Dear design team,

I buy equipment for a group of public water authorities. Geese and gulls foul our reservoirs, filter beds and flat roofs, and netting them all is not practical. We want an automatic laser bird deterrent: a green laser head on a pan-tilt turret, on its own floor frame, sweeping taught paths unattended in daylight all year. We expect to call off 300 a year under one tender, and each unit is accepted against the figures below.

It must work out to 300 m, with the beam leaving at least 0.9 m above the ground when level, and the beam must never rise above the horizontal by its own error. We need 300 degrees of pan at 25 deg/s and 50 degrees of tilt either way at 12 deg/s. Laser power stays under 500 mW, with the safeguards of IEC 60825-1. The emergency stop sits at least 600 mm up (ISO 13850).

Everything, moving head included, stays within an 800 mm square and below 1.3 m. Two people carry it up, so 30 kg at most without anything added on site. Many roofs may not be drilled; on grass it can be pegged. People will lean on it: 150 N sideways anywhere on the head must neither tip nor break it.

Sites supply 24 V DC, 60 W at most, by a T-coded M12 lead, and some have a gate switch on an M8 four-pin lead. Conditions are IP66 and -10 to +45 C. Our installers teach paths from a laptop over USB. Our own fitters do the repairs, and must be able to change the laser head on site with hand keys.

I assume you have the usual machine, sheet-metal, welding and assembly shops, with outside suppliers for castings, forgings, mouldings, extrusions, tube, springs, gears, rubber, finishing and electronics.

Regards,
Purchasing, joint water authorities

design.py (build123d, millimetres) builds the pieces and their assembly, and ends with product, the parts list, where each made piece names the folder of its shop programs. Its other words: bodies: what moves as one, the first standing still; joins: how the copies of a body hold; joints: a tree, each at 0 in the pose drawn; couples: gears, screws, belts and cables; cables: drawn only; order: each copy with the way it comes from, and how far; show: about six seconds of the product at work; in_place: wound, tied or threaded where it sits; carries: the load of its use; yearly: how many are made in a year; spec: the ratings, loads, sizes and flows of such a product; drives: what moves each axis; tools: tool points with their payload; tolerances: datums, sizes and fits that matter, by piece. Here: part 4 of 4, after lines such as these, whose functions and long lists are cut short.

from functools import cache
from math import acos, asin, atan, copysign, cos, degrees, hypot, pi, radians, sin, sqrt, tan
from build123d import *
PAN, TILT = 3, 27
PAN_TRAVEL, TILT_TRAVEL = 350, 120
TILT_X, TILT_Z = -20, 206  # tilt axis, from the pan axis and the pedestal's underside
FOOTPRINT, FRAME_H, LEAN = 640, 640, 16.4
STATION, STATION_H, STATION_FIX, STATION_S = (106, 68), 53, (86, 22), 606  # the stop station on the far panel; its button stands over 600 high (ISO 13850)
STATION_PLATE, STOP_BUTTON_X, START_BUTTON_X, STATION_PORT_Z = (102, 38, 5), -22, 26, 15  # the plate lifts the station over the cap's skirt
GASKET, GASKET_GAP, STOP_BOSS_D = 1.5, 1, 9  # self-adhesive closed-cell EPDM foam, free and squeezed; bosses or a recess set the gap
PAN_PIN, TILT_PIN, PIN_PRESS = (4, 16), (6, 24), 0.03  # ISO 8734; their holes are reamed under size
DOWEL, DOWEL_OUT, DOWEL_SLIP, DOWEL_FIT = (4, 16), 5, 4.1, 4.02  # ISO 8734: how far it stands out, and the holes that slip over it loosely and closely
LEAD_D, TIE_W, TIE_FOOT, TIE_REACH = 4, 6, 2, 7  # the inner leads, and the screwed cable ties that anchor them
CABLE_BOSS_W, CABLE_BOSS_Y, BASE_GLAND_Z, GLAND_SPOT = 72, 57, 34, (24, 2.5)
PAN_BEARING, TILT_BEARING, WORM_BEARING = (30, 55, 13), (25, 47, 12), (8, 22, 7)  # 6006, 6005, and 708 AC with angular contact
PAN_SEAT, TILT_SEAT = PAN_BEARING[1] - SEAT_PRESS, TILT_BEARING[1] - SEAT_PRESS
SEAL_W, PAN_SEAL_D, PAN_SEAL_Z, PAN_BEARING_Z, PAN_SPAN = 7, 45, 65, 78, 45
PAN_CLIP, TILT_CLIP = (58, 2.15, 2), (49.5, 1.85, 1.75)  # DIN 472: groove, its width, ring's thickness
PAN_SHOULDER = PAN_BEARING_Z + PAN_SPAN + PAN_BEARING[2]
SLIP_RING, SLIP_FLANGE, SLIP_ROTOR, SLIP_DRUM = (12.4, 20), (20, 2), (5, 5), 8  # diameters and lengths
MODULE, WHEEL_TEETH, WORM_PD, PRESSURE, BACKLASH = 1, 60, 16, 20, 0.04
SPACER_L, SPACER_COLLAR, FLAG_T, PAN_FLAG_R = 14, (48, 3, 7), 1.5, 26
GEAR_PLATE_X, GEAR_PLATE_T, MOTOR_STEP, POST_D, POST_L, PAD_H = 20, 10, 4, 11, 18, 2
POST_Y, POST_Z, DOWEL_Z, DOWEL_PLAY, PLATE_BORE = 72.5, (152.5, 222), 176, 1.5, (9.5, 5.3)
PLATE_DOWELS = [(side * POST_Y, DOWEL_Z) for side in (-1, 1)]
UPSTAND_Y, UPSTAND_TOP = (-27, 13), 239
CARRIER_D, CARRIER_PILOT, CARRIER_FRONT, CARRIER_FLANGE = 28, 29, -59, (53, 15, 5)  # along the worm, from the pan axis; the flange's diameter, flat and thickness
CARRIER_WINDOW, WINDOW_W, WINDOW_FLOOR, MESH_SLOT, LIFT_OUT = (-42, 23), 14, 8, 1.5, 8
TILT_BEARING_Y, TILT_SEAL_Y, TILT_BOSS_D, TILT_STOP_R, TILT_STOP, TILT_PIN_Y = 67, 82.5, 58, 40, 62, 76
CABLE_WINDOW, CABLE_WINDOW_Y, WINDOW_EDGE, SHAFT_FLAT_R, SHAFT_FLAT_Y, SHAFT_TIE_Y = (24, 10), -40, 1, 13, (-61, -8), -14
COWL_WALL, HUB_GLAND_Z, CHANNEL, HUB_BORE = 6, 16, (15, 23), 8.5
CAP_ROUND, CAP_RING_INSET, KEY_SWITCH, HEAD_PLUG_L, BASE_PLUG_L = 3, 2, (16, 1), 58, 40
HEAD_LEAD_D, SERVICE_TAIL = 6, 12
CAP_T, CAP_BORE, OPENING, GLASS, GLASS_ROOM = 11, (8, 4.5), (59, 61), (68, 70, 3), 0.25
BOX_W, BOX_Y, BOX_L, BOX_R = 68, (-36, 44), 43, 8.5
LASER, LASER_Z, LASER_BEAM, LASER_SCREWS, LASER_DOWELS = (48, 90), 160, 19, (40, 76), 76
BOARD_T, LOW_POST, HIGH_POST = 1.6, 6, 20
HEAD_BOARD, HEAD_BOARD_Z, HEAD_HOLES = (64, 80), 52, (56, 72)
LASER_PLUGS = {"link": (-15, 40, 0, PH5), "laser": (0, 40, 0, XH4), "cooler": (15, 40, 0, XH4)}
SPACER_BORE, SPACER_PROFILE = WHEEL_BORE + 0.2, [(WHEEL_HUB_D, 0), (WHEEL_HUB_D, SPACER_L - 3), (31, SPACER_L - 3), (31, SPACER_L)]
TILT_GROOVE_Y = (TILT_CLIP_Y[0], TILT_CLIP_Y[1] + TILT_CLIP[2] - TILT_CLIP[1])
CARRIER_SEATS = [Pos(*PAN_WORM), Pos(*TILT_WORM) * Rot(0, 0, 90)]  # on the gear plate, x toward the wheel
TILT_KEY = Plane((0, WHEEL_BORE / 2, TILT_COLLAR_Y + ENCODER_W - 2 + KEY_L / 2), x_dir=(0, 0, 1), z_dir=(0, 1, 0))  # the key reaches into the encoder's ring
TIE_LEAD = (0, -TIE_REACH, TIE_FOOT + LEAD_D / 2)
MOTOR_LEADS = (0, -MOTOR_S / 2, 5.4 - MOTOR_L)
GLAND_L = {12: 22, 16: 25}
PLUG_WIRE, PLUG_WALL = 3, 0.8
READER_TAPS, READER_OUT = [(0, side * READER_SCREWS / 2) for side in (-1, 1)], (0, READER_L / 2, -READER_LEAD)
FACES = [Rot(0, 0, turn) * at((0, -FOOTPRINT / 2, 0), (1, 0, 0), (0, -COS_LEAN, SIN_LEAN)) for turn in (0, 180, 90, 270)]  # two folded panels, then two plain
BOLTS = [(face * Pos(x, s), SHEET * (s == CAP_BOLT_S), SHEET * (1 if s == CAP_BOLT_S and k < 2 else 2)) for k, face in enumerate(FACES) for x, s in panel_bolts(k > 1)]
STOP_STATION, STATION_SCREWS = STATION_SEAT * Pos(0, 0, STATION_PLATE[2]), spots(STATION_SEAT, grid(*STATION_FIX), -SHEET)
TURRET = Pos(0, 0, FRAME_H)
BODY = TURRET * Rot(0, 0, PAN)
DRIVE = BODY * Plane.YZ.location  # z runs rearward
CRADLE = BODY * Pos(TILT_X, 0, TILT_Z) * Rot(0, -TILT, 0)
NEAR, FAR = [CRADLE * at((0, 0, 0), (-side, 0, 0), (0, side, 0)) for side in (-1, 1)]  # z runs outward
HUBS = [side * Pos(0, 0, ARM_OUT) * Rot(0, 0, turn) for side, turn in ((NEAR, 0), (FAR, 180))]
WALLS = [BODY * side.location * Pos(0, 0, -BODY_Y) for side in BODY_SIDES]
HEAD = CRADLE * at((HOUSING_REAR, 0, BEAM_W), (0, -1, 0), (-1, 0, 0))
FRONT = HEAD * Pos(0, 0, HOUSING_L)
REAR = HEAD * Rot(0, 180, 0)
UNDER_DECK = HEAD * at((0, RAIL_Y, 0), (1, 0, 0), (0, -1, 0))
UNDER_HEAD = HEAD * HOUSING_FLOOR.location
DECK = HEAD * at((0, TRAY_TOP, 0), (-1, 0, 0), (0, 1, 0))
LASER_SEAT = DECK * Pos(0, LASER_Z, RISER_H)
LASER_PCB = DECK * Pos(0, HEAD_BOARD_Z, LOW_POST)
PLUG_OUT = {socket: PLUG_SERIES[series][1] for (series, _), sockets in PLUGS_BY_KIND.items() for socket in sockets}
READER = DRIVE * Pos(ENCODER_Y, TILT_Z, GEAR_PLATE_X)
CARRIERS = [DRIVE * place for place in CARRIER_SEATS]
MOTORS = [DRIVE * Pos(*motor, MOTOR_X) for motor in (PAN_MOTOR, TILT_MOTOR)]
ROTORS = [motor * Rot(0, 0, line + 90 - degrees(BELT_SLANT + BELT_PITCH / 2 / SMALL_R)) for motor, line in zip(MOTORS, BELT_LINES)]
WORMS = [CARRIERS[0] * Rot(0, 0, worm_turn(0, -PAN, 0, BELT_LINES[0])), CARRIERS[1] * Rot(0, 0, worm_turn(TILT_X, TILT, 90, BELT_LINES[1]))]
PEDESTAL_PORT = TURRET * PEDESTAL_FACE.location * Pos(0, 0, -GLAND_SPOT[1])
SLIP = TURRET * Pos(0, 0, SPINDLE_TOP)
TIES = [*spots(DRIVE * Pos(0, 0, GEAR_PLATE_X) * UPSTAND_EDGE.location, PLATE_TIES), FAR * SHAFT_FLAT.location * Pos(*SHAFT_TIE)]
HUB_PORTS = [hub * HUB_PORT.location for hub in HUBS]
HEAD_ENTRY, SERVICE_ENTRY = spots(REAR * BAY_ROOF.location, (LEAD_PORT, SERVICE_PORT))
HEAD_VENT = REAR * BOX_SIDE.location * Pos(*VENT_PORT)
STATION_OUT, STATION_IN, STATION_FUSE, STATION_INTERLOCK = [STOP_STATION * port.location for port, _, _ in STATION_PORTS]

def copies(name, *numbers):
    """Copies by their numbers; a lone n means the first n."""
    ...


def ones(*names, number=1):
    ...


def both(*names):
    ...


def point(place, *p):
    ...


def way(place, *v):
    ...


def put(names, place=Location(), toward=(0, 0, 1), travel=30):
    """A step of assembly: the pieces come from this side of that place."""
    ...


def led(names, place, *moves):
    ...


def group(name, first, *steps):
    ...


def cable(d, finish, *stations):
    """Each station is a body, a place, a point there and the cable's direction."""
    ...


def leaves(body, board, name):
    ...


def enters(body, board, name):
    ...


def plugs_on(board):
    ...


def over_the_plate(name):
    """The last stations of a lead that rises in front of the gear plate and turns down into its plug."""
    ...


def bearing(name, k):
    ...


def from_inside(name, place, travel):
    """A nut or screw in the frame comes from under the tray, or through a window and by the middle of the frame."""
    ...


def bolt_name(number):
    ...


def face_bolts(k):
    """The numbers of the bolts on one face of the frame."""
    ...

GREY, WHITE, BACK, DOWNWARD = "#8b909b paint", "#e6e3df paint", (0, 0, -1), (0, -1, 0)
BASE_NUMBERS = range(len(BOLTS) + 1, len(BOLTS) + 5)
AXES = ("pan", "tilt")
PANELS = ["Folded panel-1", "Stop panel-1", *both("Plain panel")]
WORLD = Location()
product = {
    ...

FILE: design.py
    "joints": [  # the stop pins meet just beyond both ranges
        {"name": "pan", "type": "hinge", "on": "frame", "moves": "body", "at": point(TURRET, 0, 0, PAN_BEARING_Z), "axis": [0, 0, 1], "range": [-PAN_TRAVEL / 2 - PAN, PAN_TRAVEL / 2 - PAN]},
        {"name": "tilt", "type": "hinge", "on": "body", "moves": "head", "at": point(CRADLE, 0, 0, 0), "axis": way(NEAR, 0, 0, 1), "range": [-TILT_TRAVEL / 2 - TILT, TILT_TRAVEL / 2 - TILT]},
        *[{"name": f"{axis} {part}", "type": "hinge", "on": "body", "moves": f"{axis} {part}", "at": point(place, 0, 0, 0), "axis": way(DRIVE, 0, 0, 1)}
          for part, places in (("worm", WORMS), ("rotor", ROTORS)) for axis, place in zip(AXES, places)],
        *[{"name": name, "type": "slide", "on": "frame", "moves": button, "at": point(STOP_STATION, x, 0, STATION_H), "axis": way(STOP_STATION, 0, 0, -1), "range": [0, travel]}
          for name, button, x, travel in (("emergency stop", "stop button", STOP_BUTTON_X, 4), ("start", "start button", START_BUTTON_X, 3))],
    ],
    "couples": [
        *[{"follows": f"{axis} worm", "drive": axis, "ratio": hand * WHEEL_TEETH, "between": ones("Worm", "Worm wheel", number=k)} for k, axis, hand in ((1, "pan", 1), (2, "tilt", -1))],
        *[{"follows": f"{axis} rotor", "drive": f"{axis} worm", "between": ones("Motor pulley", "Worm pulley", number=k), "belt": f"Timing belt-{k}"} for k, axis in enumerate(AXES, 1)],
    ],
    "drives": [
        {"joint": "pan", "by": ones("Stepper motor stator", "Stepper motor shaft"), "rated": 5, "peak": 15, "speed": 30},
        {"joint": "tilt", "by": ones("Stepper motor stator", "Stepper motor shaft", number=2), "rated": 8, "peak": 15, "speed": 15},
    ],
    "tools": [{"on": "Window-1", "at": point(FRONT, 0, 0, GASKET_GAP + GLASS[2]), "payload_kg": 0}],  # the beam's exit; the head is the only load
    # 24 V (21 to 28), 2.5 A at most, from a battery or mains adapter at the T-coded inlet socket, then the 3.15 A fuse. Five cores run on by the B-coded base lead and the slip ring:
    #   drive supply, through the stop button's first NC contact; ground; the stop loop, to ground through its second NC contact and the remote interlock socket (IEC 60825-1);
    #   the start button, to ground; and the standing supply, straight from the fuse.
    # Drive board: the standing supply, 0.5 A, feeds the relay's coil and 5 V, 1 A for the controller and the pan home sensor, which is soldered to it.
    #   The drive supply, 2.5 A, passes the relay to both motors, the encoder and the head. The coil's current returns through the stop loop, so nothing runs while that is open or unplugged.
    #   The controller stores an opening of the loop, and keeps the relay off until the start button is pressed. A supply break stores nothing: the unit homes with the beam off and goes on.
    #   Pan and tilt motor: a chopper driver each, 2 A a phase at most, by the two motor leads. No brakes or fans.
    #   Pan: a notch of the flag that is late or early by 0.2 degrees is a fault. Tilt: the controller steers by the absolute encoder on the shaft, 24 V and RS-485 by its lead,
    #   which it reads every 10 ms at every angle; 0.1 degrees off the taught path is a fault. So is a driver's stall signal.
    # Scheduler board: 24 V, 0.9 A and RS-485 by the head lead; 5 V, 1 A of its own. The key switch lies in the laser's supply; its LED ring shows that this is live.
    #   The installer's computer jogs the beam and stores way points, safe band, clock and time slots by the USB service socket and its lead.
    #   It fires by a train of pulses, which it sends only while the drive board reports no fault and its own inclinometer, calibrated over temperature to 0.05 degrees,
    #   finds the beam within 0.1 degrees of the slope that was taught; so a frame that settles stops the beam too.
    # Laser board: keyed 24 V, the pulses and the ready line by the link. 5 V, 1.2 A for the laser through two switches in series, by the laser lead;
    #   12 V, 1.2 A either way for the Peltier element, by the cooler lead. At 45 C the riser reaches 56 C, and 6 W hold the laser at 25 C.
    # The head lead is a torsion cable with two jackets. The inner one runs on from the hub gland; it is threaded and tied on the bench, and a free loop between two ties takes the tilt.
    "cables": [
        cable(7, "black rubber", ("frame", STATION_OUT, (0, 0, -4), (0, 0, 1)), ("frame", STATION_OUT, (0, 0, GLAND_L[16]), (0, 0, 1)), ("frame", PEDESTAL_PORT, (0, 0, BASE_PLUG_L + 14), (0, 0.05, -1)), ("frame", PEDESTAL_PORT, (0, 0, BASE_PLUG_L), BACK)),
        cable(LEAD_D, "grey plastic", ("frame", PEDESTAL_PORT, (0, 0, -8), BACK), ("frame", TURRET, (0, 40, BASE_GLAND_Z), DOWNWARD), ("frame", TURRET, (0, 14, BASE_GLAND_Z - 4), DOWNWARD), ("frame", TURRET, (0, 0, BASE_GLAND_Z + 10), (0, 0, 1)),
              ("frame", SLIP, (0, 0, -SLIP_RING[1]), (0, 0, 1))),
        cable(LEAD_D, "grey plastic", ("body", SLIP, (0, 0, SLIP_FLANGE[1] + SLIP_ROTOR[1]), (0, 0, 1)), ("body", BODY, (0, 0, UPSTAND_TOP - 20), (0, 0, 1)), ("body", TIES[0], TIE_LEAD, (1, 0, 0)), enters("body", "drive", "supply")),
        *[cable(3, "red plastic", ("body", motor * Rot(0, 0, 180), MOTOR_LEADS, DOWNWARD), *[("body", BODY, p, v) for p, v in run], *over_the_plate(axis))
          for axis, motor, run in zip(AXES, MOTORS, ([((-14, -58, 158), (0.5, 0, 1)), ((10, -53, 192), (0.4, 0.2, 1))], [((-15, 65, 157), (0.5, 0.1, 1)), ((-5, 64, 173), (0.7, -0.2, 1)), ((8, 58.5, 189), (0.7, -0.25, 1)), ((15.5, 56, 208), (0, -0.3, 1))]))],
        cable(3.5, "black plastic", ("body", READER, READER_OUT, (0, 1, 0)), *over_the_plate("encoder")),
        cable(LEAD_D, "grey plastic", leaves("body", "drive", "head"), ("body", TIES[1], TIE_LEAD, (-1, 0, 0)), ("body", BODY, (-48, -33, 245), (-1, 0, 0)), ("body", BODY, (-74, -7, 238), (0, 1, -0.2)),
              ("head", FAR, (24, 27, 19), (-1, -0.3, 0)), ("head", FAR, (-TIE_REACH / 2, 18, -2), BACK), ("head", TIES[2], TIE_LEAD, (-1, 0, 0)), ("head", FAR, (-1.5, 9.5, CABLE_WINDOW_Y + 3), (0.1, -0.7, -1)), ("head", FAR, (0, 1, SHAFT_FLAT_Y[0]), BACK),
              ("head", HUBS[0], (0, 0, 2), (0, 0, 1)), ("head", HUBS[0], (14, 0, HUB_GLAND_Z), (1, 0, 0)), ("head", HUB_PORTS[0], (0, 0, -4), (0, 0, 1))),
        cable(HEAD_LEAD_D, "black rubber", ("head", HUB_PORTS[0], (0, 0, -4), (0, 0, 1)), ("head", HUB_PORTS[0], (0, 0, GLAND_L[12]), (0, 0, 1)), ("head", CRADLE, (106, -106, 8), (0.9, 0.45, 0.25)),
              ("head", CRADLE, (176, -48, 36), (0.35, 0.75, 0.55)), ("head", HEAD_ENTRY, (0, 0, HEAD_PLUG_L), BACK), ("head", HEAD_ENTRY, (0, 0, HEAD_PLUG_L - 10), BACK)),
        *[cable(d, "grey plastic", ("head", port, (0, 0, -tail), BACK), ("head", port, (0, -bend, -tail - bend), DOWNWARD), enters("head", "scheduler", name))
          for d, port, tail, bend, name in ((LEAD_D, HEAD_ENTRY, 8, 13, "bus"), (3, SERVICE_ENTRY, SERVICE_TAIL, 10, "service"))],
        cable(3, "red plastic", ("head", REAR, (0, 0, BOX_L - 24), BACK), enters("head", "scheduler", "panel")),
        cable(3, "grey plastic", leaves("head", "scheduler", "link"), ("head", LASER_PCB, (LASER_PLUGS["link"][0], HEAD_BOARD[1] / 2 + PLUG_OUT["laser", "link"] + 11, BOARD_T + PLUG_WIRE + 10.8), BACK), enters("head", "laser", "link")),
        *[cable(3, "blue plastic", leaves("head", "laser", name), ("head", LASER_SEAT, (x, -LASER[1] / 2 - 4, 10), (0, 1, 0.6))) for name, x in (("laser", -3), ("cooler", 7))],
    ],
    "order": [
        {"put": ["Ballast tray-1"]},
        *[put(panel, Rot(0, 0, turn), DOWNWARD, 250) for panel, turn in zip(PANELS, (0, 180, 90, 270))],
        put("Top cap-1", travel=50),
        *[step for k, face in enumerate(FACES) for step in (put(copies("Washer", *face_bolts(k)), face), put([bolt_name(number) for number in face_bolts(k)], face))],
        *[from_inside(f"Lock nut-{k}", place, 16) for k, (place, _, _) in enumerate(BOLTS, 1)],
        *[led([f"Edge trim-{k}"], face, (0, -45, 0), (0, 0, 60)) for k, face in enumerate(FACES, 1)],
        group("pedestal", "Pedestal-1", put(ones("Pan stop pin", "Dowel")), put("Spindle O-ring-1"), put("Pan spindle-1"), put(copies("Spindle screw", 6), toward=BACK, travel=60),
              put(ones("Slip ring stator", "Slip ring rotor")), put("Slip ring set screw-1", toward=(1, 0, 0), travel=8), put("Base socket-1", PEDESTAL_PORT)),
        group("tilt shaft", "Tilt shaft-1", put("Key-2", FAR * TILT_KEY.location), put("Cable tie-3", TIES[2]), put("Tie screw-3", TIES[2])),
        group("gear plate", "Gear plate-1",
              *[put(ones("Stepper motor caps", "Stepper motor stator", "Stepper motor shaft", number=k), DRIVE, BACK) for k in (1, 2)], put(copies("Motor screw", 1, 4), DRIVE), put(both("Motor pulley"), DRIVE),
              *[put(f"Motor pulley set screw-{k}", rotor, (1, 0, 0), 8) for k, rotor in enumerate(ROTORS, 1)], put(copies("Short standoff", 4), DRIVE), put(both("Cable tie")), put(both("Tie screw")),
              put("Tilt encoder reader-1", DRIVE, BACK), put(both("Reader screw"), DRIVE)),
        *[step for k, place in enumerate(WORMS, 1) for step in (
            group(f"worm {k}", f"Worm shaft-{k}", put(f"Worm-{k}", DRIVE, BACK, 70), put(f"Worm pin-{k}", place, (1, 0, 0), 16), put(bearing("Worm", 2 * k - 1), DRIVE, BACK), put(bearing("Worm", 2 * k), DRIVE, travel=40)),
            group(f"carrier {k}", f"Worm carrier-{k}", put(f"@worm {k}", DRIVE, BACK, 120), put(f"Bearing plug-{k}", DRIVE, BACK)))],
        group("rear cover", "Rear cover-1", put("Cover gasket-1", DRIVE, BACK), put("Rating plate-1", DRIVE), put(both("Rating plate screw"), DRIVE)),
        *[step for k, side in enumerate((NEAR, FAR), 1) for step in (
            group(f"arm {k}", f"Cradle arm-{k}", put(f"Dowel-{k + 1}", CRADLE), put(f"Arm O-ring-{k}", side, BACK)), group(f"hub cap {k}", f"Hub cap-{k}", put(f"Hub gasket-{k}", side, BACK)))],
        group("drive board", "Drive board-1", put("Home sensor-1", DRIVE, BACK), put(plugs_on("drive"), DRIVE)),
        group("positioner", "Body-1",
              put("Pan stop pin-2", toward=BACK), *[put(f"Tilt stop pin-{k}", wall) for k, wall in enumerate(WALLS, 1)], put(copies("Dowel", 6, 7), DRIVE, travel=45),
              put(bearing("Pan", 2), toward=BACK, travel=90), put(ones("Bearing spacer", "Inner spacer"), toward=BACK, travel=80), put(bearing("Pan", 1), toward=BACK, travel=40), put("Pan circlip-1", toward=BACK), put("Pan shaft seal-1", toward=BACK),
              put("@pedestal", toward=BACK, travel=145),
              led(["Wheel spacer-1"], BODY, (0, 0, 64), (80, 0, 0)), put("Key-1", TURRET, (1, 0, 0), 60), led(["Worm wheel-1"], BODY, (0, 0, 50), (90, 0, 0)),
              led(["Pan home flag-1"], BODY, (0, 0, 29), (90, 0, 0)), led(["Spindle lock nut-1"], BODY, (0, 0, 27), (80, 0, 0)),
              *[led([name], BODY, (0, 0, -8), (110, 0, 0)) for name in ("Worm wheel-2", "Tilt encoder ring-1")], put("@tilt shaft", NEAR, travel=220), put("Wheel spacer-2", FAR, travel=70),
              put("Tilt circlip-1", FAR, travel=60), put(bearing("Tilt", 2), FAR, travel=60), put("Tilt circlip-2", FAR, travel=45), put(bearing("Tilt", 1), NEAR, travel=60),
              *[put(f"{name}-{k}", side, travel=45) for k, side in enumerate((NEAR, FAR), 1) for name in ("Tilt shaft seal", "Seal sleeve")],
              put("@gear plate", DRIVE, travel=80), put(copies("Gear plate screw", 4), DRIVE, travel=40),
              *[led([f"@carrier {k}"], carrier_place, (-LIFT_OUT, 0, 0), (0, 0, 110)) for k, carrier_place in enumerate(CARRIERS, 1)], put(both("Mesh eccentric"), DRIVE), put(copies("Carrier screw", 8), DRIVE),
              {"put": both("Timing belt"), "in_place": "wound"},  # each hangs on its motor's pulley; the worm's pulley slides into it, flange last
              put(both("Worm pulley"), DRIVE), *[put(f"Worm pulley set screw-{k}", place, (1, 0, 0), 8) for k, place in enumerate(WORMS, 1)],
              put(copies("Motor screw", 2, 3, 5, 6), DRIVE),  # each motor hung on one loose screw; it moves out to tension its belt, and all three are tightened
              put("@drive board", DRIVE), put(copies("Board screw", 4), DRIVE),
              *[put(name, side) for k, side in enumerate((NEAR, FAR), 1) for name in (f"@arm {k}", f"Arm lock nut-{k}", f"@hub cap {k}", copies("Hub screw", 2 * k - 1, 2 * k))],
              put("Hub gland-1", HUB_PORTS[0], travel=15), put("Breather vent-1", HUB_PORTS[1], travel=15),
              put("@rear cover", DRIVE), put(copies("Cover screw", 4), DRIVE, travel=40), put("Foot O-ring-1", toward=BACK)),
        group("laser board", "Laser board-1", put(plugs_on("laser"), DECK)),
        group("scheduler board", "Scheduler board-1", put(plugs_on("scheduler"), DECK)),
        group("optics", "Laser riser-1", put(copies("Dowel", 4, 5), DECK), put("Laser module-1", DECK), put(copies("Laser screw", 4), DECK, travel=45),
              put(ones("Beam expander barrel", "Beam expander lens"), HEAD, travel=110), put("Clamp screw-1", DECK, travel=40)),
        group("laser tray", "Equipment tray-1", put("Desiccant-1", DECK), put("@optics", DECK), put(both("Tray screw with thread lock"), UNDER_DECK),
              put(copies("Short standoff", 5, 6, 7, 8), DECK), put("@laser board", DECK), put(copies("Long standoff", 4), DECK), put("@scheduler board", DECK), put(copies("Board screw", 5, 6, 7, 8), DECK)),
        group("front cap", "Front cap-1", *[put(name, FRONT, BACK) for name in ("Window gasket-1", "Window-1", "Window gasket-2", "Window retainer-1", copies("Retainer screw", 4), "Cap O-ring-1")],
              put("Window shutter-1", FRONT), put(ones("Shutter thumb screw", "Shutter screw with thread lock"), FRONT)),
        group("rear cap", "Rear cap-1", put("Key switch-1", REAR), put("Head socket-1", HEAD_ENTRY), put("Service socket-1", SERVICE_ENTRY), put("Service cap-1", SERVICE_ENTRY),
              put("Breather vent-2", HEAD_VENT), put("Cap O-ring-2", REAR, BACK)),
        group("laser head", "Laser housing-1",
              put("@laser tray", REAR, travel=330), put(copies("Riser screw", 4), UNDER_HEAD, travel=40), put("@rear cap", REAR), put(copies("Cap screw", 3, 4), REAR, travel=50), put("@front cap", FRONT), put(copies("Cap screw", 2), FRONT),
              put(copies("Shield standoff", 4), CRADLE), put("Sunshield-1", CRADLE, travel=80), put(copies("Shield screw", 4), CRADLE),
              put("Head foot-1", CRADLE, BACK), put("Cradle plate-1", CRADLE, BACK), put(copies("Head screw with thread lock", 4), CRADLE, BACK)),
        group("stop station", ones("Emergency stop station", "Emergency stop button", "Start button"), put("Base gland-1", STATION_OUT),
              put(ones("Inlet socket", "Fuse holder", "Interlock socket"), STATION_IN, travel=35), put("Interlock plug-1", STATION_IN, travel=12)),
        put("Station plate-1", STOP_STATION), put("@stop station", STOP_STATION), *[from_inside(f"Station screw-{k}", place, 20) for k, place in enumerate(STATION_SCREWS, 1)], put("@positioner"),
        *[led(copies(name, *numbers[k:k + 2]), WORLD, (0, 0, 32), (out, 0, 0)) for name, numbers in (("Washer", BASE_NUMBERS), ("Base bolt", range(1, 5))) for k, out in ((0, -200), (2, 200))],
        led(copies("Lock nut", *BASE_NUMBERS), WORLD, (0, 0, -400), (-420, 0, 0)),
        put("@laser head", CRADLE), put(copies("Cradle screw with thread lock", 6), CRADLE), put("Head plug-1", HEAD_ENTRY, travel=12), put("Base plug-1", PEDESTAL_PORT, travel=15),
    ],
    "show": [
        {"move": {"pan": -70, "tilt": -20}, "seconds": 1.2}, {"light": True, "seconds": 0.3}, {"move": {"pan": 20, "tilt": 15}, "seconds": 1.3},
        {"move": {"pan": 115, "tilt": -25}, "seconds": 1.4}, {"move": {"pan": 50, "tilt": 30}, "seconds": 1}, {"move": {"pan": 0, "tilt": 0}, "seconds": 0.8},
    ],
    # A worm binds from 0.1 off its wheel's middle plane. Shoulder or groove 0.03, spacer 0.02, guide slot 0.02, and the play of dowel and pilot 0.03 come to 0.1 at worst, and 0.05 as they scatter.
    "tolerances": {
        "Body": {"general": "ISO 2768-mK", "datums": [[GEAR_PLATE_X, POST_Y, POST_Z[1] + POST_D / 2 - 1], *[[GEAR_PLATE_X - 1, y, z + (DOWEL[0] - PIN_PRESS) / 2] for y, z in PLATE_DOWELS[::-1]]],
                 "features": [{"at": [PAN_BEARING[1] / 2 - 1, 0, PAN_SHOULDER], "place": 0.03}, {"at": [TILT_X + TILT_CLIP[0] / 2 - 0.5, TILT_GROOVE_Y[0], TILT_Z], "place": 0.03},
                              {"at": [PAN_SEAT / 2, 0, PAN_SHOULDER - PAN_BEARING[2] / 2], "size": [-0.019, 0.011]},  # 55 N7
                              {"at": [TILT_X + TILT_SEAT / 2, TILT_BEARING_Y + TILT_BEARING[2] / 2, TILT_Z], "size": [-0.013, 0.012]}]},  # 47 N7
        "Gear plate": {"general": "ISO 2768-mK", "datums": [[0, TILT_Z, 0], *[[y, z + DOWEL_FIT / 2, 1] for y, z in PLATE_DOWELS[::-1]]],
                       "features": [{"at": point(place, -1, side * CARRIER_PILOT / 2, GEAR_PLATE_T / 2), "place": 0.02} for place in CARRIER_SEATS for side in (-1, 1)]},
        "Wheel spacer": {"general": "ISO 2768-mK", "datums": [[SPACER_BORE / 2 + 2, 0, 0]], "features": [{"at": [SPACER_BORE / 2 + 2, 0, SPACER_L], "place": 0.02}]},
    },
    "spec": {"size": [FOOTPRINT, FOOTPRINT, 1130], "grams": 21000, "volts": 24, "watts": 60, "ip": 66, "use": "outdoor", "celsius": [-10, 45],
             "loads": [{"joint": "tilt", "newton_metres": 8}, {"joint": "pan", "newton_metres": 5}]},
    "carries": [{"on": ["Ballast tray-1"], "newtons": 510}],  # five paving slabs, 508 N, against a push on the head and wind, unless the frame is strapped down by the tray's slots
}
